**Background**

A rental firm hires out robot cells and their tooling to machine shops. It needs a pneumatic three-jaw parallel gripper for loading round parts. Hirers run the units hard, change fingers in a hurry and knock them about; the firm services them between hires.

**Goals**

- The three jaws move together, 8 mm each, and grip from outside or inside.
- At 0.5 MPa, 30 mm beyond the finger pad, each jaw gives 335 N closing and 359 N opening. Payload is 3.4 kg.
- 60 cycles a minute, with a jaw speed of 40 mm/s.
- Repeatability 0.01 mm.
- Seals can be changed with hand tools, without a press.
- Works cost of 140 euros at most, at 1,000 units a year.

**Constraints**

- Filtered air from an outside valve, through M5 ports. Repeated grips at 0.7 MPa, outside and inside, must do no damage.
- With the jaws closed, the unit fits a cylinder 100 mm across and 75 mm long. It weighs 1.1 kg at most.
- Indoors, dry, with light dust, from -10 to 60 °C.
- Existing wrist plates have a 65 mm pilot 2 mm high. Three M6 screws on a 76 mm circle may enter from either end. A 5 mm dowel stands on the same circle, 30 degrees from a screw.
- Existing fingers need a pad 12 h9 wide and 28 mm long, a cross slot 6 H9 and 3 mm deep, and two M5 holes 17 mm apart. The slot lies 29 mm from the axis when closed.
- Existing switch brackets need grooves 6.8 mm wide and 6.7 mm deep, with a 5.8 mm mouth.
- The maker is a general machine shop with sheet work, welding, grinding and assembly. Its suppliers offer castings, forgings, profiles, mouldings, heat treatment, coatings and pneumatic parts.

---

**What the jaws must resist**

The 3.4 kg part weighs 33 N. Three jaws at 335 N, with friction of 0.1 on an oily part, hold 3 × 335 × 0.1 = 100 N, a factor of three over the weight, which leaves about 2 g for acceleration.

Tilt is the harder load. The finger force acts 30 mm beyond the pad, so an inside grip levers the jaw's outer end up out of its guide. At 0.7 MPa the opening force rises to 359 × 1.4 = 503 N.

**One piston or three**

Three small cylinders would each need seals and ports, and still a linkage to keep the jaws together. One central piston driving all three jaws centres the part by its geometry, so I take that.

The 76 mm bolt circle limits the bore, because the 6.6 mm clearance holes reach in to radius 34.7. An 80 mm bore cannot fit. A 50 mm bore with a 16 mm rod pulls 881 N at 0.5 MPa, and through the wedge chosen below the jaws would need 91% efficiency. A 63 mm bore pulls 0.5 × 2,916 = 1,458 N and pushes 0.5 × 3,117 = 1,559 N. It needs 55%, which a greased wedge can reach.

**Turning axial push into radial grip**

Bell-crank levers lose less to friction. For 8 mm out of 10 mm over a swing of ±25 degrees, their arms would be about 9.5 and 11.8 mm. They bring three pivots in the body and six small line contacts, which is a poor choice for hard hire use. I use one cam with three arms. Each arm ends in a sloping T head, captive in a sloping T groove of its jaw. The head's outer face opens the jaw, its undersides close it, and it keeps the jaw from sliding out.

The piston moves 10 mm for 8 mm of jaw, so the ramps lie at 38.7 degrees to the axis. At 45 degrees the closing force without friction falls from 607 to 486 N a jaw, and the rating would need 69%. At 30 degrees the stroke grows by 3.9 mm, in both the cylinder and the cam pocket. The pocket has 3 mm to spare under the cover, so the length goes from 69 to 69 + 2 × 3.9 - 3 = about 74 mm, nearly all of the 75 allowed.

Cam and jaws are 16MnCr5, milled, case-hardened and ground on the working faces. Moulds for metal powder parts would not pay at 1,000 cams and 3,000 jaws, which would need grinding anyway. The wedge has 0.05 mm of play. Repeatability comes from these ground faces and from loading the wedge the same way at each grip.

**Jaws that slide in the body**

A ball guide for each jaw would run more easily, but three bought guides would take a large share of 140 euros and dislike knocks and dust. The steel jaws slide directly in T slots of the hard-anodised body, with about 0.06 mm of play and grease. Each foot is 23.7 mm wide and 11 mm thick, under a 12 mm neck.

With the jaw open, the foot bears over about 18.5 mm, from its inner end on the floor to the lips at the rim. Taking the load's lever to mid-foot, an inside grip lifts with 359 × 49.5 / 18.5 = 960 N, or about 1,340 N at 0.7 MPa. The slots' upper corners therefore have a 1 mm radius, and the foot is bevelled to clear it.

The lips over the feet are 10 mm thick. Lips of 7 mm, with jaws 3 mm lower, would see an estimated 155 MPa at their roots at 0.7 MPa, against about 125 MPa for anodised metal under repeated load. The notch at the root takes back part of what thickness gains, so I let the stress fall only in proportion to it: 155 × 7 / 10 × 49.5 / 46.5 = 115 MPa. The 3 mm cost 56 g, and the longer lever about 10 N of grip.

A body 100 mm across would lengthen the guide by 7 mm. With flush jaws, their corners would then sweep 102.8 mm and the mass would pass 1.1 kg. I stay at 86 mm.

**A housing from a profile**

A steel housing alone would weigh about 1.5 kg, so the body is aluminium 6061-T6. The four switch grooves would be slow undercut milling from round bar. At 1,000 a year an extrusion die can carry them instead, provided they run the full length. The blanks are sawn, turned and milled, then hard anodised for the slides and bore.

The piston, also 6061-T6, has its rod in one piece. In steel it would add about 170 g and break the mass limit. Disc, rod and cam socket are turned in one chucking, and piston and rod run in the body without bushes. The cost aim decides that too.

**Closing the cylinder**

Screws for a rear cap would have to share the rear rim with six M6 holes, a dowel hole and four grooves. A DIN 472 ring holds the turned cap instead. At 0.7 MPa the cap pushes on it with 0.7 × 3,318 = 2,320 N. Over the 2.5 mm of body behind the ring's groove that is 2,320 / (π × 68 × 2.5) = 4.3 MPa in shear, or 4.6 MPa allowing for the ring's gap.

The piston stops on the cap when closed and on the inner wall when open. Three standard nitrile O-rings seal piston, rod and cap.

The cap has a blind M6 thread in its rear, so that a screw draws it out. Without it the cap would have to be eased out with low-pressure air at the rear port. Air is no hand tool, and it can shoot the cap at the fitter.

**Air and switches**

The rear port opens the jaws and the front port closes them, each through a 2 mm drilling. At a piston speed of 50 mm/s the larger chamber takes 156 cm³/s, which is 50 m/s in the drilling. A rubber-bonded magnet ring in the piston works the outside switches. There are no cables or hoses inside.

**Putting it together, and resealing it**

The rod seal goes in from the rear, then the piston with its seal and magnet. The jaws slide in and are left 12 mm out, within 1 mm. The cam goes straight down, lands on the lips of the grooves and draws all three jaws home. A round spigot centres it, so the piston needs no clocking.

An M6 bolt at 6 N m clamps it with about 6 / (0.2 × 0.006) = 5,000 N, against a greatest pull of 2,041 N. Two spanner holes hold the piston meanwhile. Cap, ring and the thin stainless cover follow.

For new seals, the cover, ring, cap and bolt come off, the cap drawn by an M6 screw, and the piston leaves by the rear. The cam and jaws stay in place, with the jaws open so that the cam's spigot is clear of the rod seal.

**Check against the brief**

- **Stroke:** met, 8 mm a jaw, in both directions of grip.
- **Grip of 335 and 359 N:** to be tested. It holds if friction stays at 0.11 or less. Grease should give 0.1 and about 380 N each way; a dry unit grips far less and may stall.
- **Payload:** to be tested with the grip; the rated force gives the factor of three above.
- **Cycles and speed:** to be tested with the valve. Two strokes take 0.4 s of each second.
- **Repeatability:** to be tested.
- **Repeated grips at 0.7 MPa:** to be tested. For inside grips I estimate 115 MPa at the slot lips' roots, against about 125 MPa for anodised metal under repeated load. At 0.5 MPa it is about 82 MPa. The lips have to be proved by an endurance test at 0.7 MPa. Until then, lasting inside grips should stay at 0.5 MPa with fingers of 30 mm; at 0.7 MPa there is little reserve for longer ones. Outside grips are to be tested too.
- **Size:** met, 89.2 mm over the jaw corners, where 100 is allowed, and 69 mm long, where 75 is.
- **Mass:** met at the specified 1,048 g, under the limit of 1,100 g.
- **Temperature:** met for the slides. At -10 °C a neck slot closes by 12 × 11.5e-6 × 30 = 0.004 mm, and the least play is 0.02 mm. Seals and grease are to be tested cold.
- **Light dust:** to be tested. The jaw slots have no wipers, and open jaws leave 8.6 mm between the cover and their necks.
- **Knocks:** not shown. What a blow on a finger does to the lips and the wedge has to be worked out and tried.
- **Wrist, finger, port and bracket interfaces:** met as dimensioned. The recess is 65 H9 and 2.5 mm deep for the 2 mm pilot, with three tapped M6 holes and three 6.6 mm through holes on 76 mm, so that screws can enter from either end, and a 5 mm dowel hole on the same circle, 30 degrees from one of each. The pads are 11.97 mm wide, within 12 h9, and 28 mm long, with a slot 6 H9 by 3 mm at 29 mm and M5 holes 17 mm apart. The ports are M5; the grooves are 6.8 mm wide and 6.7 mm deep, with a 5.8 mm mouth.
- **Seal change:** to be tested. It takes circlip pliers, pin spanner, hex key, screwdriver and an M6 screw to draw the cap.
- **Cost:** not costed. Before release it has to be worked out for 1,000 units a year and set against the 140 euros. The profile, the plain slides, the bushless piston and the standard seals serve it.

By itself the gripper loses its grip with the air, and the part can fall on someone. Each unit therefore goes out with two pilot-operated check valves, one for each air hose, close to its port. Each valve has a hand vent to empty the cylinder before fingers are changed or the unit is serviced, since the trapped air can still drive the jaws. This adds cost, and how long the grip lasts has to be tested.

Two more weak spots stay open. Worn slots mean a new body; the endurance test has to show how soon, and I need to know whether you can live with that or want replaceable slides. The rod's land next to the cam, which takes the side load of off-centre work, is only 2.8 mm long. Its pressure has to be worked out, and the inner wall made thicker if it is too high.

The check valves sit in the hoses, so the model that follows doesn't show them. Please hire out no gripper without them, or before the lips have passed their endurance test.

design.py (build123d, millimetres) builds the pieces and their assembly, and ends with product, the parts list, where each made piece names the folder of its shop programs. Its other words: bodies: what moves as one, the first standing still; joins: how the copies of a body hold; joints: a tree, each at 0 in the pose drawn; flexible: thin and springy; stops: copies that meet at the end of a range; couples: gears, screws, belts and cables; order: each copy with the way it comes from, and how far; show: about six seconds of the product at work; stands: false if it is held, hung or bolted down; mounted: what a wall, door or bench holds; yearly: how many are made in a year; spec: the ratings, loads, sizes and flows of such a product; aside: pushed off its place meanwhile; drives: what moves each axis; tools: tool points with their payload; tolerances: datums, sizes and fits that matter, by piece.

FILE: design.py
"""Three-jaw pneumatic gripper, 63 mm bore, 8 mm stroke a jaw. Heights count along the axis from the body's rear face."""
from math import atan2, cos, degrees, pi, radians, sin, sqrt, tan

from build123d import *


# Motion
JAWS = 3
JAW_ANGLES = [360 / JAWS * k for k in range(JAWS)]
BETWEEN_JAWS = 180 / JAWS
JAW_STROKE = 8
PISTON_STROKE = 10
WEDGE = degrees(atan2(JAW_STROKE, PISTON_STROKE))  # ramps to the axis
RATED_MPA, MOST_MPA = 0.5, 0.7
CLOSING_N, OPENING_N, GRIP_POINT = 335, 359, 30  # a jaw, at the rated pressure and so far from its pad

# Lead-ins and broken edges
EDGE, LEAD = 0.3, 0.5
SEAL_LEAD = 0.8  # length of a 20 degree lead-in that a seal passes, EDGE deep
DRILL_POINT = 140

# Coats. All sizes and tolerances hold after coating, and the programs cut with room for it: half of an anodic layer grows outward, and all of the phosphate.
HARD_LAYER, CAP_LAYER, PHOSPHATE = 0.025, 0.01, 0.003

# Body, outside
BODY_D, BODY_L = 86, 65  # leaves lips of 10 mm over the jaws' feet, for inside grips at the highest pressure
RIM_ACROSS, RIM_ALONG = 4, 2
BOLT_CIRCLE, BOLT_HOLE = 76, 6.6  # ISO 273 clearance for M6
POCKET_W, POCKET_DEPTH = 11, 14
GROOVE_OFF = 20  # degrees to each side of two bolt holes
GROOVE_ANGLES = [hole * BETWEEN_JAWS + side * GROOVE_OFF for hole in (1, -1) for side in (-1, 1)]
GROOVE_W, GROOVE_MOUTH, GROOVE_DEPTH, GROOVE_LIP, GROOVE_CORNER = 6.8, 5.8, 6.7, 2.8, 0.4  # for the brackets of the auto switches
PORTS = {"open": (198, 10, 1), "close": (157, 33, -1)}  # angle, height, side to which its drilling is set off
PORT_D, PORT_PITCH = 5, 0.8  # M5 air port
SPOT_D, SPOT_DEPTH = 9.5, 1
PORT_THREAD, PORT_DRILLED = 6, 8
PASSAGE_D, PASSAGE_OFF = 2, 0.7
LABEL_L, LABEL_W, LABEL_T, LABEL_Z, LABEL_ANGLE = 26, 17, 0.1, 8, 175

# Body, rear face
SEAT_D, RECESS_DEPTH = 65, 2.5  # locating recess 65 H9, which goes on as the cap's seat
MOUNT_D, MOUNT_PITCH, MOUNT_THREAD, MOUNT_DRILLED = 6, 1, 12, 15  # M6
DOWEL_D, DOWEL_DEPTH, DOWEL_CORE, DOWEL_DRILLED, DOWEL_ANGLE = 5, 5, 4.8, 5.6, 150  # for an ISO 2338 pin

# Cylinder
BORE_D = 63
BORE_LEAD, BORE_LEAD_L = 0.55, 1.5  # 20 degree lead-in, wider than the free piston seal
ROD_D = 16
WALL_Z, WALL_T = 33.5, 6.5  # inner wall
RING_T, RING_GROOVE_D, RING_GROOVE_W = 2.5, 68, 2.65  # DIN 472 for a 65 bore
RING_BACK, RING_TIP, RING_LUG, RING_EYE, RING_GAP = 5.8, 3, 7.6, 3, 18  # DIN 472, as fitted
ROD_CORD, ROD_GLAND_D, ROD_GLAND_W = 2, 19.3, 2.7  # O-ring 16 x 2
ROD_GLAND_Z = WALL_Z + 1  # far back, since the land next to the cam carries the side load
CAM_BORE_D = 26  # room for the cam
CAM_FLOOR = WALL_Z + WALL_T

# Rear cap
CAP_Z = RECESS_DEPTH + RING_T
CAP_T, CAP_END_PLAY = 4, 0.2
CAP_PLAY = 0.12  # to the middle of d8, in the seat of H9
CAP_HUB_D, CAP_HUB_H = 44, 2
CAP_STOP_D, CAP_STOP_H = 36, 4.5
PULL_D, PULL_PITCH, PULL_THREAD, PULL_DRILLED = 6, 1, 6, 7.5  # blind M6, by which a screw draws the cap out
CAP_SEAL_ID, CAP_CORD, CAP_GLAND_D, CAP_GLAND_W = 62, 1.5, 62.6, 2  # O-ring 62 x 1.5
SHOULDER_Z = CAP_Z + CAP_T + CAP_END_PLAY

# Piston
PISTON_T = 12.5
PISTON_PLAY, ROD_PLAY = 0.045, 0.025  # to the middle of f7, in bores of H8
RUN_TRUE = 0.022  # zone of position for the diameters that are turned in one chucking: the least play of piston and rod takes it up
DISH_D, DISH_DEPTH = 46, 3
SPANNER_D, SPANNER_SPAN, SPANNER_DEPTH = 4, 30, 4  # two holes by which it is held while the bolt is tightened
PISTON_Z = CAP_Z + CAP_T + CAP_STOP_H - DISH_DEPTH  # closed: the dish lies on the cap's stop
STOP_D = 26  # boss that meets the inner wall
STOP_TOP = WALL_Z - PISTON_STROKE - PISTON_Z
PISTON_SEAL_ID, PISTON_CORD = 57, 3  # O-ring 57 x 3
PISTON_GLAND_D, PISTON_GLAND_Z, PISTON_GLAND_W = 57.9, 2.2, 3.6
MAGNET_ID, MAGNET_OD, MAGNET_W, MAGNET_Z, MAGNET_PLAY = 56, 62, 3, 8, 0.1  # as fitted
MAGNET_STRETCH, MAGNET_LIP_D = 1, 58.5  # the free ring is so much smaller than its groove, and is stretched over a low lip
BOLT_D, BOLT_PITCH, BOLT_L, BOLT_HEAD_D, BOLT_HEAD_H, BOLT_KEY = 6, 1, 20, 10, 6, 5  # ISO 4762 M6
ROD_CORE, ROD_THREAD, ROD_DRILLED = BOLT_D - BOLT_PITCH, 18.5, 21.5  # from the rod's end

# Cam
CAM_T, CAM_GAP = 10, 0.5
CAM_Z = CAM_FLOOR + CAM_GAP
ROD_END = CAM_Z - PISTON_Z
ARM_R, ARM_W, WAIST_R = 25, 11.5, 15
SPIGOT_D, SPIGOT_L, SOCKET_DEPTH = 11, 4, 4.5  # round, so that the piston needs no clocking
SPIGOT_PLAY = 0.012  # to the middle of g6, in the socket of H7
SPIGOT_RELIEF_D, SPIGOT_RELIEF_W = 10.5, 1  # grinding relief
CAM_HOLE, COUNTERBORE_D, COUNTERBORE_DEPTH = 6.4, 11, 6.2  # for the M6 bolt

# Wedge: a T head on each arm in a T groove of each jaw; thicknesses are square to the ramp
RAMP_R = 24.5  # where the closed jaw's ramp meets the slot's floor
HEAD_T, LIP_T, STEM_W = 3.5, 3.5, 6
WEDGE_PLAY, WEDGE_CLEAR = 0.05, 0.3
WEDGE_BAND = 0.008  # plus or minus, over the whole of each ground face: it holds the ramp's place and its angle
T_GROOVE_W, STEM_SLOT_W = 13, 6.8  # room for the grinding point and its shank, and for the corners that it leaves
LIP_TOP = 13  # the lips run on above the foot as the lead-in on which the head lands
JAW_OUT = 12  # the jaws stand so far out, within 1, while the cam goes in

# Jaws and their slots
SLOT_Z, FOOT_W, FOOT_H, NECK_W = 44, 24, 11, 12
RELIEF = 0.5
SLIDE_PLAY, FOOT_CLEAR = 0.03, 0.3  # off the jaw, which keeps its pad within 12 h9
SLOT_OVER = 0.03  # to the middle of the slots' tolerance, in width and height
JAW_L, JAW_H, FOOT_BEVEL = 28, 25, 1
LIP_ROOT_R = 1  # in the slot's corner under each lip, which an inside grip bends; the foot's bevel clears it
JAW_R = BODY_D / 2 - JAW_L / 2  # middle of the closed jaw
ROOT_RELIEF_H, ROOT_RELIEF_DEPTH = 0.9, 0.3  # grinding relief at the neck's root
KEY_W, KEY_DEPTH = 6, 3  # cross slot 6 H9 for the finger
KEY_OVER = 0.015  # to the middle of H9
FINGER_D, FINGER_PITCH, FINGER_SPAN = 5, 0.8, 17  # M5 for the finger
FINGER_THREAD, FINGER_DRILLED = 10, 11.5
LIP_NOSE_R, RAMP_NOSE_R, NOSE_GAP = 8, 13.5, 0.3  # where lips and ramp of the closed jaw end, under the cover

# Cover
COVER_SEAT_D, COVER_T, COVER_PLAY = 42, 1, 0.3
COVER_Z = BODY_L - COVER_T
NOTCH_GAP, NOTCH_END_GAP, NOTCH_CORNER = 0.3, 0.6, 0.5  # beside and before the closed jaw
SCREW_CIRCLE, SCREW_D, SCREW_PITCH = 33, 3, 0.5
SCREW_L, SCREW_THREAD, SCREW_DRILLED = 6, 8, 9.5
SCREW_HEAD_D, SCREW_RIM = 5, 0.3  # small countersunk head, 90 degrees
CROSS_L, CROSS_W, CROSS_DEPTH = 3.2, 0.8, 1.8  # recess H1
COVER_HOLE, COVER_SINK = 4.2, 5.6

# Worked out
BODY_R = BODY_D / 2
PISTON_OD, ROD_OD, CAP_OD, SPIGOT_OD = BORE_D - PISTON_PLAY, ROD_D - ROD_PLAY, SEAT_D - CAP_PLAY, SPIGOT_D - SPIGOT_PLAY
JAW_W, JAW_FOOT_W = NECK_W - SLIDE_PLAY, FOOT_W - FOOT_CLEAR
SOLE, SHOULDER = SLIDE_PLAY / 2, FOOT_H - SLIDE_PLAY / 2
SLOT_W, SLOT_FLOOR, SLOT_ROOF = NECK_W + SLOT_OVER, SLOT_Z - SLOT_OVER / 2, SLOT_Z + FOOT_H + SLOT_OVER / 2
KEY_SLOT_W = KEY_W + KEY_OVER
NOSE_TOP = COVER_Z - NOSE_GAP - SLOT_Z
JAW_RAMP = (RAMP_R - JAW_R, 0, 0)  # a point of the ramp in the jaw
CAM_RAMP = (RAMP_R, 0, SLOT_Z - CAM_Z)  # the same point in the cam
UP = (Align.CENTER, Align.CENTER, Align.MIN)
DOWN = (Align.CENTER, Align.CENTER, Align.MAX)
OUTWARD = (Align.MIN, Align.CENTER)
INWARD = (Align.MAX, Align.CENTER)


def polar(r, angle):
    return r * cos(radians(angle)), r * sin(radians(angle))


def point_length(d):
    return d / 2 / tan(radians(DRILL_POINT / 2))


def half_section(points):
    """A closed outline of (radius, height) points, to be revolved about Z."""
    with BuildSketch(Plane.XZ) as section:
        with BuildLine():
            Polyline(*points, close=True)
        make_face()
    return section.sketch


def blind_hole(d, depth, core, drilled, mouth=EDGE, pointed=True):
    """A tapped or reamed hole from z = 0 down: its chamfer, its full size, and the drilling below."""
    tip = drilled + point_length(core) * pointed
    with BuildPart() as hole:
        revolve(half_section([(0, 0), (d / 2 + mouth, 0), (d / 2, -mouth), (d / 2, -depth), (core / 2, -depth), (core / 2, -drilled), (0, -tip)]), Axis.Z)
    return hole.part


def wedge_plane(origin):
    """The plane of the wedge's section: x square to the ramp and outward, y across the jaw."""
    return Plane(origin=origin, x_dir=(cos(radians(WEDGE)), 0, sin(radians(WEDGE))), z_dir=(-sin(radians(WEDGE)), 0, cos(radians(WEDGE))))


def port_plane(angle, height):
    """A port's spot face: x along the body's axis, z outward."""
    return Plane(origin=(*polar(BODY_R - SPOT_DEPTH, angle), height), x_dir=(0, 0, 1), z_dir=(*polar(1, angle), 0))


def groove_section(to_r):
    """A sensor groove that opens toward +x."""
    floor = BODY_R - GROOVE_DEPTH
    with BuildSketch() as groove:
        with Locations((floor, 0)):
            Rectangle(GROOVE_DEPTH - GROOVE_LIP, GROOVE_W, align=OUTWARD)
            fillet(groove.vertices(), GROOVE_CORNER)
            Rectangle(to_r - floor, GROOVE_MOUTH, align=OUTWARD)
    return groove.sketch


def pocket_mouth():
    """Where a bolt pocket's wall turns out at 45 degrees to break the edge at the rim."""
    return sqrt(BODY_R**2 - (POCKET_W / 2) ** 2) - LEAD


def jaw_plan(width, lead):
    """The jaw's foot or neck seen from the front, with lead-ins at its nose."""
    with BuildSketch() as plan:
        with Locations((JAW_L / 2, 0)):
            Rectangle(BODY_R - LIP_NOSE_R, width, align=INWARD)
        chamfer(plan.vertices().group_by(Axis.X)[0], lead)
    return plan.sketch


def cam_plan():
    with BuildSketch() as star:
        with PolarLocations(0, JAWS):
            Rectangle(ARM_R, ARM_W, align=OUTWARD)
        fillet(star.vertices().sort_by_distance((0, 0, 0))[:JAWS], WAIST_R)
    return star.sketch


def cover_plan():
    with BuildSketch() as plan:
        Circle((COVER_SEAT_D - COVER_PLAY) / 2)
        with PolarLocations(JAW_R, JAWS):
            RectangleRounded(JAW_L + 2 * NOTCH_END_GAP, NECK_W + 2 * NOTCH_GAP, NOTCH_CORNER, mode=Mode.SUBTRACT)
    return plan.sketch


def make_body():
    seat, bore, rod = SEAT_D / 2, BORE_D / 2, ROD_D / 2
    ring_top, gland_top = RECESS_DEPTH + RING_GROOVE_W, ROD_GLAND_Z + ROD_GLAND_W
    outside = [(BODY_R - LEAD, 0), (BODY_R, LEAD), (BODY_R, BODY_L - RIM_ALONG), (BODY_R - RIM_ACROSS, BODY_L)]
    front = [(COVER_SEAT_D / 2, BODY_L), (COVER_SEAT_D / 2, COVER_Z), (CAM_BORE_D / 2 + LEAD, COVER_Z), (CAM_BORE_D / 2, COVER_Z - LEAD), (CAM_BORE_D / 2, CAM_FLOOR)]
    rod_hole = [(rod, CAM_FLOOR), (rod, gland_top), (ROD_GLAND_D / 2, gland_top), (ROD_GLAND_D / 2, ROD_GLAND_Z), (rod, ROD_GLAND_Z), (rod, WALL_Z + EDGE), (rod + EDGE, WALL_Z)]
    cylinder = [(bore, WALL_Z), (bore, SHOULDER_Z + BORE_LEAD_L), (bore + BORE_LEAD, SHOULDER_Z), (seat, SHOULDER_Z)]
    rear = [(seat, ring_top + EDGE), (seat + EDGE, ring_top), (RING_GROOVE_D / 2, ring_top), (RING_GROOVE_D / 2, RECESS_DEPTH), (seat, RECESS_DEPTH), (seat, SEAL_LEAD), (seat + EDGE, 0)]
    groove = groove_section(BODY_R + 1)
    mount_hole = blind_hole(MOUNT_D, MOUNT_THREAD, MOUNT_D - MOUNT_PITCH, MOUNT_DRILLED)
    dowel_hole = blind_hole(DOWEL_D, DOWEL_DEPTH, DOWEL_CORE, DOWEL_DRILLED)
    screw_hole = blind_hole(SCREW_D, SCREW_THREAD, SCREW_D - SCREW_PITCH, SCREW_DRILLED, LEAD)
    port_hole = blind_hole(PORT_D, PORT_THREAD, PORT_D - PORT_PITCH, PORT_DRILLED, pointed=False)
    with BuildPart() as slot_foot:
        with BuildSketch(Plane.YZ) as section:
            with Locations((0, SLOT_FLOOR)):
                Rectangle(FOOT_W, SLOT_ROOF - SLOT_FLOOR, align=(Align.CENTER, Align.MIN))
            fillet(section.vertices().group_by(Axis.Y)[-1], LIP_ROOT_R)
        extrude(amount=BODY_R + 1)
    with BuildPart() as lip_edges:
        with BuildSketch(Plane.YZ):
            with Locations((0, SLOT_ROOF)), GridLocations(SLOT_W, 0, 2, 1):
                RegularPolygon(EDGE, 4)
        extrude(amount=BODY_R + 1)
    with BuildPart() as body:
        revolve(half_section(outside + front + rod_hole + cylinder + rear), Axis.Z)

        # Sensor grooves
        with BuildSketch():
            for angle in GROOVE_ANGLES:
                add(groove, rotation=angle)
        extrude(amount=BODY_L, mode=Mode.SUBTRACT)

        # T slots: the neck, which also relieves the floor, the foot, and the broken edges of the lips
        with BuildSketch(Plane.XY.offset(SLOT_Z - RELIEF)):
            with PolarLocations(0, JAWS):
                Rectangle(BODY_R + 1, SLOT_W, align=OUTWARD)
        extrude(amount=BODY_L, mode=Mode.SUBTRACT)
        with PolarLocations(0, JAWS):
            add(slot_foot.part, mode=Mode.SUBTRACT)
            add(lip_edges.part, mode=Mode.SUBTRACT)

        # Room for the cam's arms below the slots
        with BuildSketch(Plane.XY.offset(CAM_FLOOR)):
            with PolarLocations(ARM_R / 2, JAWS):
                SlotCenterToCenter(ARM_R, SLOT_W)
        extrude(amount=SLOT_Z - CAM_FLOOR, mode=Mode.SUBTRACT)

        # Bolt pockets and through holes
        mouth = pocket_mouth() - BOLT_CIRCLE / 2
        with BuildSketch(Plane.XY.offset(BODY_L)):
            with PolarLocations(BOLT_CIRCLE / 2, JAWS, BETWEEN_JAWS):
                Circle(POCKET_W / 2)
                Rectangle(POCKET_W, POCKET_W, align=OUTWARD)
                Polygon((mouth, POCKET_W / 2), (mouth, -POCKET_W / 2), (mouth + 2, -POCKET_W / 2 - 2), (mouth + 2, POCKET_W / 2 + 2), align=None)
        extrude(amount=-POCKET_DEPTH, mode=Mode.SUBTRACT)
        with Locations((0, 0, BODY_L)), PolarLocations(BOLT_CIRCLE / 2, JAWS, BETWEEN_JAWS):
            Cone(POCKET_W / 2 - LEAD, POCKET_W / 2 + EDGE, LEAD + EDGE, align=DOWN, mode=Mode.SUBTRACT)
        with PolarLocations(BOLT_CIRCLE / 2, JAWS, BETWEEN_JAWS):
            Cylinder(BOLT_HOLE / 2, BODY_L, align=UP, mode=Mode.SUBTRACT)
            Cone(BOLT_HOLE / 2 + EDGE, BOLT_HOLE / 2, EDGE, align=UP, mode=Mode.SUBTRACT)

        # Holes for the cover screws
        with Locations((0, 0, COVER_Z)), PolarLocations(SCREW_CIRCLE / 2, JAWS, BETWEEN_JAWS):
            add(screw_hole, mode=Mode.SUBTRACT)

        # Tapped holes and dowel hole of the rear face
        with PolarLocations(BOLT_CIRCLE / 2, JAWS):
            add(mount_hole, rotation=(180, 0, 0), mode=Mode.SUBTRACT)
        with Locations(polar(BOLT_CIRCLE / 2, DOWEL_ANGLE)):
            add(dowel_hole, rotation=(180, 0, 0), mode=Mode.SUBTRACT)

        # Air ports: spot face, thread and the drilling into the chamber
        for angle, height, side in PORTS.values():
            with Locations(port_plane(angle, height)):
                Cylinder(SPOT_D / 2, 2 * SPOT_DEPTH, align=UP, mode=Mode.SUBTRACT)
                add(port_hole, mode=Mode.SUBTRACT)
                with Locations((side * PASSAGE_OFF, 0)):
                    Cylinder(PASSAGE_D / 2, BODY_R - bore, align=DOWN, mode=Mode.SUBTRACT)
    return body.part


def make_jaw():
    """x outward from the middle of the cross slot, z from the floor of the body's slot."""
    finger_hole = blind_hole(FINGER_D, FINGER_THREAD, FINGER_D - FINGER_PITCH, FINGER_DRILLED)
    with BuildPart() as jaw:
        # Foot
        with BuildSketch(Plane.XY.offset(SOLE)):
            add(jaw_plan(JAW_FOOT_W, FOOT_BEVEL))
        extrude(amount=SHOULDER - SOLE)
        chamfer(jaw.edges().group_by(Axis.Z)[0], EDGE)
        with BuildSketch(Plane.YZ):
            with Locations((0, SHOULDER)), GridLocations(JAW_FOOT_W, 0, 2, 1):
                RegularPolygon(FOOT_BEVEL, 4)
        extrude(amount=JAW_L, both=True, mode=Mode.SUBTRACT)

        # Neck, stepped under the cover for the lips and the ramp's nose, and the pads
        with BuildSketch(Plane.XY.offset(SHOULDER)):
            add(jaw_plan(JAW_W, LEAD))
        extrude(amount=LIP_TOP - SHOULDER)
        with BuildSketch(Plane.XY.offset(LIP_TOP)):
            with Locations((JAW_L / 2, 0)):
                Rectangle(BODY_R - RAMP_NOSE_R, JAW_W, align=INWARD)
        extrude(amount=NOSE_TOP - LIP_TOP)
        with Locations((0, 0, SHOULDER)), GridLocations(0, JAW_W, 1, 2):
            Box(2 * JAW_L, 2 * ROOT_RELIEF_DEPTH, ROOT_RELIEF_H, align=UP, mode=Mode.SUBTRACT)
        with BuildSketch(Plane.XY.offset(NOSE_TOP)):
            Rectangle(JAW_L, JAW_W)
        extrude(amount=JAW_H - NOSE_TOP)
        with Locations((0, 0, JAW_H)):
            Box(KEY_SLOT_W, FOOT_W, KEY_DEPTH, align=DOWN, mode=Mode.SUBTRACT)
        chamfer(jaw.edges().group_by(Axis.Z)[-1], EDGE)
        with Locations((0, 0, JAW_H)), GridLocations(FINGER_SPAN, 0, 2, 1):
            add(finger_hole, mode=Mode.SUBTRACT)

        # Sloping T groove and the face of its lips
        with BuildSketch(wedge_plane(JAW_RAMP)):
            Rectangle(HEAD_T, T_GROOVE_W, align=INWARD)
            Rectangle(HEAD_T + LIP_T, STEM_SLOT_W, align=INWARD)
            with Locations((-HEAD_T - LIP_T, 0)):
                Rectangle(JAW_L, 2 * FOOT_W, align=INWARD)
        extrude(amount=JAW_L, both=True, mode=Mode.SUBTRACT)
    return jaw.part


def make_cam():
    # z from the face that lies on the rod's end
    r, relief = SPIGOT_OD / 2, SPIGOT_RELIEF_D / 2
    spigot = [(0, 0), (relief, 0), (relief, -SPIGOT_RELIEF_W), (r, -SPIGOT_RELIEF_W), (r, LEAD - SPIGOT_L), (r - LEAD, -SPIGOT_L), (0, -SPIGOT_L)]
    with BuildPart() as ramp:
        with BuildSketch(wedge_plane(CAM_RAMP)):
            with Locations((-HEAD_T - LIP_T - WEDGE_CLEAR, 0)):
                Rectangle(ARM_R, FOOT_W, align=OUTWARD)
                Rectangle(HEAD_T + LIP_T, STEM_W, align=OUTWARD, mode=Mode.SUBTRACT)
            with Locations((-WEDGE_PLAY / 2, 0)):
                Rectangle(HEAD_T - WEDGE_PLAY, FOOT_W, align=INWARD, mode=Mode.SUBTRACT)
        extrude(amount=ARM_R, both=True)
    with BuildPart() as cam:
        extrude(cam_plan(), amount=CAM_T)
        chamfer(cam.edges().group_by(Axis.Z)[0], LEAD)
        with PolarLocations(0, JAWS):
            add(ramp.part, mode=Mode.SUBTRACT)
        revolve(half_section(spigot), Axis.Z)
        with Locations((0, 0, CAM_T)):
            CounterBoreHole(CAM_HOLE / 2, COUNTERBORE_D / 2, COUNTERBORE_DEPTH)
            Cone(COUNTERBORE_D / 2, COUNTERBORE_D / 2 + EDGE, EDGE, align=DOWN, mode=Mode.SUBTRACT)
    return cam.part


def make_piston():
    # z from the rear face
    r, rod, lip, socket = PISTON_OD / 2, ROD_OD / 2, MAGNET_LIP_D / 2, SPIGOT_D / 2
    gland_top, magnet_top, floor = PISTON_GLAND_Z + PISTON_GLAND_W, MAGNET_Z + MAGNET_W + MAGNET_PLAY, ROD_END - SOCKET_DEPTH
    rear = [(0, DISH_DEPTH), (DISH_D / 2 - DISH_DEPTH, DISH_DEPTH), (DISH_D / 2, 0), (r - LEAD, 0), (r, LEAD)]
    gland = [(r, PISTON_GLAND_Z), (PISTON_GLAND_D / 2, PISTON_GLAND_Z), (PISTON_GLAND_D / 2, gland_top), (r, gland_top)]
    magnet = [(r, MAGNET_Z - EDGE), (r - EDGE, MAGNET_Z), (MAGNET_ID / 2, MAGNET_Z), (MAGNET_ID / 2, magnet_top), (lip, magnet_top)]
    front = [(lip, PISTON_T - LEAD), (lip - LEAD, PISTON_T), (STOP_D / 2, PISTON_T), (STOP_D / 2, STOP_TOP), (rod, STOP_TOP)]
    end = [(rod, ROD_END - SEAL_LEAD), (rod - EDGE, ROD_END), (socket + EDGE, ROD_END), (socket, ROD_END - EDGE), (socket, floor), (0, floor)]
    bolt_hole = blind_hole(BOLT_D, ROD_THREAD - SOCKET_DEPTH, ROD_CORE, ROD_DRILLED - SOCKET_DEPTH)
    with BuildPart() as spanner_hole:
        revolve(half_section([(0, 0), (SPANNER_D / 2 + EDGE, 0), (SPANNER_D / 2, EDGE), (SPANNER_D / 2, SPANNER_DEPTH), (0, SPANNER_DEPTH + point_length(SPANNER_D))]), Axis.Z)
    with BuildPart() as piston:
        revolve(half_section(rear + gland + magnet + front + end), Axis.Z)
        with Locations((0, 0, floor)):
            add(bolt_hole, mode=Mode.SUBTRACT)
        with Locations((0, 0, DISH_DEPTH)), GridLocations(SPANNER_SPAN, 0, 2, 1):
            add(spanner_hole.part, mode=Mode.SUBTRACT)
    return piston.part


def make_rear_cap():
    # z from the face that lies on the retaining ring
    r, hub, stop = CAP_OD / 2, CAP_HUB_D / 2, CAP_STOP_D / 2
    land, top = (CAP_T - CAP_GLAND_W) / 2, CAP_T + CAP_STOP_H
    rear = [(0, -CAP_HUB_H), (hub - LEAD, -CAP_HUB_H), (hub, LEAD - CAP_HUB_H), (hub, 0), (r - EDGE, 0), (r, EDGE)]
    rim = [(r, land), (CAP_GLAND_D / 2, land), (CAP_GLAND_D / 2, CAP_T - land), (r, CAP_T - land)]
    front = [(r, CAP_T - EDGE), (r - EDGE, CAP_T), (stop, CAP_T), (stop, top - LEAD), (stop - LEAD, top), (0, top)]
    pull_hole = blind_hole(PULL_D, PULL_THREAD, PULL_D - PULL_PITCH, PULL_DRILLED)
    with BuildPart() as cap:
        revolve(half_section(rear + rim + front), Axis.Z)
        with Locations((0, 0, -CAP_HUB_H)):
            add(pull_hole, rotation=(180, 0, 0), mode=Mode.SUBTRACT)
    return cap.part


def make_cover():
    with BuildPart() as cover:
        extrude(cover_plan(), amount=COVER_T)
        with Locations((0, 0, COVER_T)), PolarLocations(SCREW_CIRCLE / 2, JAWS, BETWEEN_JAWS):
            CounterSinkHole(COVER_HOLE / 2, COVER_SINK / 2, counter_sink_angle=90)
    return cover.part


def make_cover_screw():
    """z down from the top of the head."""
    r, head = SCREW_D / 2, SCREW_HEAD_D / 2
    with BuildPart() as screw:
        revolve(half_section([(0, 0), (head, 0), (head, -SCREW_RIM), (r, r - head - SCREW_RIM), (r, EDGE - SCREW_L), (r - EDGE, -SCREW_L), (0, -SCREW_L)]), Axis.Z)
        for plane in (Plane.XZ, Plane.YZ):
            with BuildSketch(plane):
                Polygon((-CROSS_L / 2, 0), (-CROSS_W / 2, -CROSS_DEPTH), (CROSS_W / 2, -CROSS_DEPTH), (CROSS_L / 2, 0), align=None)
            extrude(amount=CROSS_W / 2, both=True, mode=Mode.SUBTRACT)
    return screw.part


def make_piston_bolt():
    # ISO 4762, z from under the head
    with BuildPart() as bolt:
        Cylinder(BOLT_HEAD_D / 2, BOLT_HEAD_H, align=UP)
        chamfer(bolt.edges().sort_by(Axis.Z)[-1], BOLT_D / 10)
        Cylinder(BOLT_D / 2, BOLT_L, align=DOWN)
        chamfer(bolt.edges().sort_by(Axis.Z)[0], 0.6)
        with BuildSketch(Plane.XY.offset(BOLT_HEAD_H)):
            RegularPolygon(BOLT_KEY / 2, 6, major_radius=False)
        extrude(amount=-0.55 * BOLT_HEAD_H, mode=Mode.SUBTRACT)
    return bolt.part


def make_retaining_ring():
    # DIN 472 as it sits in its groove, the gap toward +x
    r = RING_GROOVE_D / 2
    eye_r = r - RING_LUG + RING_EYE
    with BuildPart() as ring:
        with BuildSketch():
            Circle(r)
            with Locations(((RING_BACK - RING_TIP) / 2, 0)):
                Circle(r - (RING_BACK + RING_TIP) / 2, mode=Mode.SUBTRACT)
            with Locations(polar(eye_r, RING_GAP), polar(eye_r, -RING_GAP)):
                Circle(RING_EYE)
                Circle(RING_EYE / 2, mode=Mode.SUBTRACT)
            Rectangle(r + 1, 2 * (polar(eye_r, RING_GAP)[1] - RING_EYE + LEAD), align=OUTWARD, mode=Mode.SUBTRACT)
        extrude(amount=RING_T)
    return ring.part


def o_ring(bore, cord):
    with BuildPart() as ring:
        Torus((bore + cord) / 2, cord / 2)
    return ring.part


def make_piston_seal():
    return o_ring(PISTON_SEAL_ID, PISTON_CORD)


def make_rod_seal():
    return o_ring(ROD_D, ROD_CORD)


def make_cap_seal():
    return o_ring(CAP_SEAL_ID, CAP_CORD)


def make_magnet():
    # A closed ring, whose own stretch keeps it on the floor of its groove and clear of the bore
    with BuildPart() as magnet:
        with BuildSketch():
            Circle(MAGNET_OD / 2)
            Circle(MAGNET_ID / 2, mode=Mode.SUBTRACT)
        extrude(amount=MAGNET_W)
    return magnet.part


def make_label():
    with BuildPart() as label:
        with BuildSketch(Plane.XZ):
            with Locations((BODY_R, 0)):
                Rectangle(LABEL_T, LABEL_L, align=(Align.MIN, Align.MIN))
        revolve(axis=Axis.Z, revolution_arc=degrees(LABEL_W / BODY_R))
    return label.part


AXIS_HEIGHT = BODY_R * sin(radians(BETWEEN_JAWS)) + JAW_FOOT_W / 2 * cos(radians(BETWEEN_JAWS))
LYING = Plane(origin=(0, 0, AXIS_HEIGHT), x_dir=(0, 1, 0), z_dir=(1, 0, 0)).location


def place(height, angle=0, r=0):
    return LYING * Rot(0, 0, angle) * Pos(r, 0, height)


def spot(height, angle=0, r=0):
    return list(place(height, angle, r).position)


def radial(angle, length=1):
    return [0, *polar(length, angle)]


if __name__ == "__main__":
    jaw, cover_screw = make_jaw(), make_cover_screw()
    assembly = Compound(children=[
        place(0) * make_body(),  # Body-1
        *[place(SLOT_Z, angle, JAW_R) * jaw for angle in JAW_ANGLES],  # Jaw
        place(CAM_Z) * make_cam(),  # Cam-1
        place(PISTON_Z) * make_piston(),  # Piston-1
        place(CAM_Z + CAM_T - COUNTERBORE_DEPTH) * make_piston_bolt(),  # Piston bolt, thread lock-1
        place(PISTON_Z + PISTON_GLAND_Z + PISTON_GLAND_W / 2) * make_piston_seal(),  # Piston seal-1
        place(PISTON_Z + MAGNET_Z + MAGNET_PLAY / 2) * make_magnet(),  # Magnet-1
        place(ROD_GLAND_Z + ROD_GLAND_W / 2) * make_rod_seal(),  # Rod seal-1
        place(CAP_Z) * make_rear_cap(),  # Rear cap-1
        place(CAP_Z + CAP_T / 2) * make_cap_seal(),  # Cap seal-1
        place(RECESS_DEPTH, 90) * make_retaining_ring(),  # Retaining ring-1
        place(COVER_Z) * make_cover(),  # Cover-1
        *[place(BODY_L, angle + BETWEEN_JAWS, SCREW_CIRCLE / 2) * cover_screw for angle in JAW_ANGLES],  # Cover screw, thread lock
        place(LABEL_Z, LABEL_ANGLE - degrees(LABEL_W / BODY_R) / 2) * make_label(),  # Label-1
    ])

FRONT, REAR = [1, 0, 0], [-1, 0, 0]
PULL_AREA = pi / 4 * (BORE_D**2 - ROD_D**2)
CHAMBERS = {"open": (CAP_Z + CAP_T + PISTON_Z) / 2, "close": WALL_Z - 1}
NUMBERED = list(enumerate(JAW_ANGLES, 1))
# A slot's two flanks, and the floor and the lip that it shares with the next slot
SLIDE_FACES = [(side * SLOT_W / 2, (SLOT_ROOF + COVER_Z) / 2) for side in (-1, 1)] + [((SLOT_W + FOOT_W) / 4, z) for z in (SLOT_FLOOR, SLOT_ROOF)]
# The wedge's three ground faces, each as a point in its section: the ramp, and one under each side of the head
LIP_Y = (STEM_SLOT_W + ARM_W) / 4
GROOVE_FACES = [wedge_plane(JAW_RAMP).from_local_coords((x, y, FOOT_H)) for x, y in ((0, 0), (-HEAD_T, LIP_Y), (-HEAD_T, -LIP_Y))]
HEAD_FACES = [wedge_plane(CAM_RAMP).from_local_coords((x, y, CAM_T / 2)) for x, y in ((-WEDGE_PLAY / 2, 0), (WEDGE_PLAY / 2 - HEAD_T, LIP_Y), (WEDGE_PLAY / 2 - HEAD_T, -LIP_Y))]
# The rated grip needs friction of 0.11 or less, and grease gives 0.1. It goes in once, at assembly; the reliefs under the jaws and the pockets of the cam's arms hold its store.
GREASE = "lithium soap grease NLGI 2 with EP additive, for NBR, -20 to 120 C"

product = {
    "name": "Pneumatic three-jaw parallel gripper, 63 mm bore",
    "yearly": 1000,
    "pieces": {
        "Body": {"folder": "body", "material": "aluminium 6061-T6", "finish": "aluminium"},
        "Jaw": {"folder": "jaw", "material": "case-hardening steel 16MnCr5", "finish": "#747279 phosphated steel"},
        "Cam": {"folder": "cam", "material": "case-hardening steel 16MnCr5", "finish": "#747279 phosphated steel"},
        "Piston": {"folder": "piston", "material": "aluminium 6061-T6", "finish": "aluminium"},
        "Rear cap": {"folder": "rear_cap", "material": "aluminium 6061-T6", "finish": "aluminium"},
        "Cover": {"folder": "cover", "material": "stainless steel 304", "finish": "stainless steel"},
        "Piston bolt, thread lock": {"bought": f"ISO4762 M{BOLT_D}x{BOLT_L}", "material": "stainless steel 304", "finish": "stainless steel"},
        "Cover screw, thread lock": {"bought": f"small-head countersunk cross-recess screw M{SCREW_D}x{SCREW_L}, head {SCREW_HEAD_D}, A2", "material": "stainless steel 304", "finish": "stainless steel",
                                     "threads": [{"male": True, "d": SCREW_D, "pitch": SCREW_PITCH, "from": [0, 0, (SCREW_D - SCREW_HEAD_D) / 2 - SCREW_RIM], "to": [0, 0, -SCREW_L]}]},
        "Piston seal": {"bought": f"ORING {PISTON_SEAL_ID}x{PISTON_CORD}", "material": "rubber NBR"},
        "Rod seal": {"bought": f"ORING {ROD_D}x{ROD_CORD}", "material": "rubber NBR"},
        "Cap seal": {"bought": f"ORING {CAP_SEAL_ID}x{CAP_CORD}", "material": "rubber NBR"},
        "Magnet": {"bought": f"closed elastic NBR-bonded ferrite magnet ring for a {BORE_D} piston, {MAGNET_ID - MAGNET_STRETCH} x {MAGNET_OD - MAGNET_STRETCH} x {MAGNET_W}", "material": "rubber NBR", "finish": "#3a302c plastic", "grams": 6},
        "Retaining ring": {"bought": f"DIN 472 internal retaining ring (circlip) {SEAT_D} x {RING_T}", "material": "spring steel", "finish": "blackened steel", "flexible": True},
        "Label": {"bought": f"blank self-adhesive polyester label {LABEL_L} x {LABEL_W}", "material": "PET", "finish": "#dfe2e6 plastic"},
    },
    "bodies": {
        "body": ["Body-1"],
        "piston": ["Piston-1", "Cam-1", "Piston bolt, thread lock-1", "Piston seal-1", "Magnet-1"],
        **{f"jaw {k}": [f"Jaw-{k}"] for k, _ in NUMBERED},
    },
    "joins": [["Label-1", "Body-1", "glue"]],
    "joints": [
        {"name": "piston", "type": "slide", "on": "body", "moves": "piston", "at": spot(WALL_Z), "axis": FRONT, "range": [0, PISTON_STROKE]},
        *[{"name": f"jaw {k}", "type": "slide", "on": "body", "moves": f"jaw {k}", "at": spot(SLOT_Z + FOOT_H / 2, angle, JAW_R), "axis": radial(angle), "range": [0, JAW_STROKE]} for k, angle in NUMBERED],
    ],
    "couples": [{"follows": f"jaw {k}", "drive": "piston", "ratio": JAW_STROKE / PISTON_STROKE, "between": [f"Jaw-{k}", "Cam-1"]} for k, _ in NUMBERED],
    "stops": [
        {"joint": "piston", "at": 0, "between": ["Piston-1", "Rear cap-1"]},
        {"joint": "piston", "at": PISTON_STROKE, "between": ["Piston-1", "Body-1"]},
    ],
    # Supply: air of 0.1 to 0.7 MPa from an outside 5/2 valve; the rear port opens the jaws, the front port closes them.
    # Each hose has a pilot-operated check valve with a hand vent, close to its port.
    # There are no electrics inside: the magnet works 24 V switches in the grooves, which are sold apart. Rated is the pull on the rod's side.
    "drives": [{"joint": "piston", "by": ["Body-1", "Piston-1"], "rated": round(RATED_MPA * PULL_AREA), "peak": round(MOST_MPA * PULL_AREA), "speed": 50, "brake": False}],
    # The three jaws share the payload through the user's fingers; all of it is stated on the first jaw's pad
    "tools": [{"on": "Jaw-1", "at": spot(SLOT_Z + JAW_H, 0, JAW_R), "payload_kg": 3.4}],
    "order": [
        {"put": ["Body-1"]},
        {"put": ["Rod seal-1"], "from": REAR, "travel": 45, "grease": "the seal and its gland, 0.2 g"},
        {"group": "piston", "steps": [
            {"put": ["Piston-1"]},
            {"put": ["Magnet-1"], "from": FRONT, "travel": 25},
            {"put": ["Piston seal-1"], "from": REAR, "travel": 10},
        ]},
        # From here until the bolt is tight the piston is held from the rear, by its two spanner holes.
        {"put": ["@piston"], "from": REAR, "travel": 50, "grease": "bore, rod and piston seal, 1 g"},
        # Each jaw is left standing out of its slot.
        *[{"put": [f"Jaw-{k}"], "from": radial(angle), "travel": 40, "grease": "the slot's floor, relief, flanks and lips, and the T groove, 0.5 g"} for k, angle in NUMBERED],
        # The cam goes straight down: its arms pass the ramps' noses, its heads land on the lips' slopes, and they draw the three jaws home.
        {"put": ["Cam-1"], "from": FRONT, "travel": 35, "aside": {f"Jaw-{k}": radial(angle, JAW_OUT) for k, angle in NUMBERED}, "grease": "all faces of the three heads, and the arms' pockets, 1 g"},
        # The bolt is tightened to 6 N m, which clamps the cam with over twice the piston's greatest pull.
        {"put": ["Piston bolt, thread lock-1"], "from": FRONT, "travel": 45},
        {"group": "cap", "steps": [{"put": ["Rear cap-1"]}, {"put": ["Cap seal-1"], "from": REAR, "travel": 8}]},
        {"put": ["@cap"], "from": REAR, "travel": 20, "grease": "the seal and its seat, 0.2 g"},
        {"put": ["Retaining ring-1"], "from": REAR, "travel": 10},
        {"put": ["Cover-1"], "from": FRONT, "travel": 10},
        {"put": [f"Cover screw, thread lock-{k}" for k, _ in NUMBERED], "from": FRONT, "travel": 15},
        {"put": ["Label-1"], "from": radial(LABEL_ANGLE), "travel": 10},
    ],
    "show": [
        {"move": {"piston": PISTON_STROKE}, "seconds": 1.5},
        {"move": {"piston": 0}, "seconds": 1.5},
        {"move": {"piston": PISTON_STROKE}, "seconds": 1},
        {"move": {"piston": PISTON_STROKE / 2}, "seconds": 0.7},
        {"move": {"piston": PISTON_STROKE}, "seconds": 0.5},
        {"move": {"piston": 0}, "seconds": 0.8},
    ],
    # Play at the limits: piston 0.03 to 0.11, rod 0.016 to 0.06, cap 0.1 to 0.22, spigot 0.006 to 0.035, wedge 0.018 to 0.08; the retaining ring has 2.55 of room at least.
    "tolerances": {
        "Body": {"general": "ISO 2768-fH", "datums": [[*polar(BOLT_CIRCLE / 2, 90), 0], [BORE_D / 2, 0, WALL_Z - PISTON_T]], "features": [
            *[{"at": [SEAT_D / 2, 0, z], "size": "H9", "position": 0.03} for z in (RECESS_DEPTH / 2 + EDGE, CAP_Z + CAP_T / 2)],
            {"at": [RING_GROOVE_D / 2, 0, RECESS_DEPTH + RING_T / 2], "size": "H12"},
            {"at": [BORE_D / 2, 0, WALL_Z - PISTON_T], "size": "H8", "ra": 0.4},
            *[{"at": [ROD_D / 2, 0, z], "size": "H8", "position": RUN_TRUE, "ra": 0.4} for z in (ROD_GLAND_Z - EDGE, CAM_FLOOR - 1)],
            {"at": [ROD_GLAND_D / 2, 0, ROD_GLAND_Z + ROD_GLAND_W / 2], "size": "JS9"},
            {"at": [(SEAT_D + RING_GROOVE_D) / 4, 0, RECESS_DEPTH], "place": 0.05},
            {"at": [SEAT_D / 2 - EDGE / 2, 0, SHOULDER_Z], "place": 0.05},
            {"at": [-COVER_SEAT_D / 2, 0, COVER_Z + COVER_T / 2], "size": "H8"},
            {"at": [*polar(BOLT_CIRCLE / 2, DOWEL_ANGLE), DOWEL_DEPTH / 2], "d": DOWEL_D, "size": "H9", "position": 0.1},
            *[{"at": list(Vector(JAW_R, y, z).rotate(Axis.Z, angle)), "place": 0.015} for angle in JAW_ANGLES for y, z in SLIDE_FACES]]},
        # The cross slot's inner wall is the third datum: the slot's width and the ramp are held from it.
        "Jaw": {"general": "ISO 2768-mK", "datums": [[JAW_L / 4, 0, SOLE], [0, JAW_W / 2, NOSE_TOP], [-KEY_SLOT_W / 2, 0, JAW_H - KEY_DEPTH / 2]], "features": [
            *[{"at": [0, side * (JAW_W + JAW_FOOT_W) / 4, SHOULDER], "place": 0.01} for side in (-1, 1)],
            {"at": [0, -JAW_W / 2, NOSE_TOP], "place": 0.01},
            {"at": [KEY_SLOT_W / 2, 0, JAW_H - KEY_DEPTH / 2], "place": 0.01},
            *[{"at": list(point), "place": WEDGE_BAND, "ra": 0.4} for point in GROOVE_FACES]]},
        "Cam": {"general": "ISO 2768-fH", "datums": [[(SPIGOT_D + ROD_D) / 4, 0, 0], [SPIGOT_OD / 2, 0, -SPIGOT_L / 2]], "features": [
            {"at": [SPIGOT_OD / 2, 0, -SPIGOT_L / 2], "size": "js6"},
            *[{"at": list(point.rotate(Axis.Z, angle)), "place": WEDGE_BAND, "ra": 0.4} for angle in JAW_ANGLES for point in HEAD_FACES]]},
        "Piston": {"general": "ISO 2768-fH", "datums": [[(SPIGOT_D + ROD_D) / 4, 0, ROD_END], [ROD_OD / 2, 0, ROD_END - PISTON_STROKE]], "features": [
            {"at": [ROD_OD / 2, 0, ROD_END - PISTON_STROKE], "size": "js7", "ra": 0.4},
            *[{"at": [PISTON_OD / 2, 0, z], "size": "js7", "position": RUN_TRUE} for z in (PISTON_GLAND_Z - LEAD, MAGNET_Z - 1)],
            {"at": [PISTON_GLAND_D / 2, 0, PISTON_GLAND_Z + PISTON_GLAND_W / 2], "size": "js9"},
            {"at": [MAGNET_ID / 2, 0, MAGNET_Z + MAGNET_W / 2], "size": "js11"},
            {"at": [SPIGOT_D / 2, 0, ROD_END - SOCKET_DEPTH / 2], "size": "H7", "position": RUN_TRUE}]},
        "Rear cap": {"general": "ISO 2768-fH", "datums": [[(CAP_HUB_D + SEAT_D) / 4, 0, 0], [CAP_OD / 2, 0, 2 * EDGE]], "features": [
            *[{"at": [CAP_OD / 2, 0, z], "size": "js8"} for z in (2 * EDGE, CAP_T - 2 * EDGE)],
            {"at": [CAP_GLAND_D / 2, 0, CAP_T / 2], "size": "js9"},
            {"at": [(CAP_STOP_D + SEAT_D) / 4, 0, CAP_T], "place": 0.05}]},
    },
    "stands": False,
    "mounted": ["Body-1"],
    "spec": {
        "size": [SLOT_Z + JAW_H, BODY_D, BODY_D],
        "grams": 1048,
        "celsius": [-10, 60],
        "grease": GREASE,
        "mates": [["Body-1", f"M{PORT_D}"], ["Body-1", f"PCD {BOLT_CIRCLE}"], ["Jaw-1", f"M{FINGER_D}"], ["Rear cap-1", f"M{PULL_D}"]],
        # The closing forces of the three jaws are stated together, on the first jaw
        "work": [{"drive": "piston", "by": "fluid", "out": "jaw 1", "travel": JAW_STROKE, "newtons": JAWS * CLOSING_N, "rated": round(RATED_MPA * PULL_AREA)}],
        # At the highest pressure the work pushes each finger outward in an outside grip, and inward in an inside grip.
        "loads": [{"in": "Body-1", "bar": 10 * MOST_MPA},
                  *[{"on": f"Jaw-{k}", "newtons": round(grip * MOST_MPA / RATED_MPA), "way": radial(angle, way), "at": spot(SLOT_Z + JAW_H + GRIP_POINT, angle, JAW_R)}
                    for grip, way in ((CLOSING_N, 1), (OPENING_N, -1)) for k, angle in NUMBERED]],
        "flows": [{"of": "air", "bar": 10 * MOST_MPA, "bore": PASSAGE_D, "in": spot(height, angle, BODY_R - SPOT_DEPTH - 1), "out": spot(CHAMBERS[name], angle, BORE_D / 2 - 4)} for name, (angle, height, _) in PORTS.items()],
    },
}
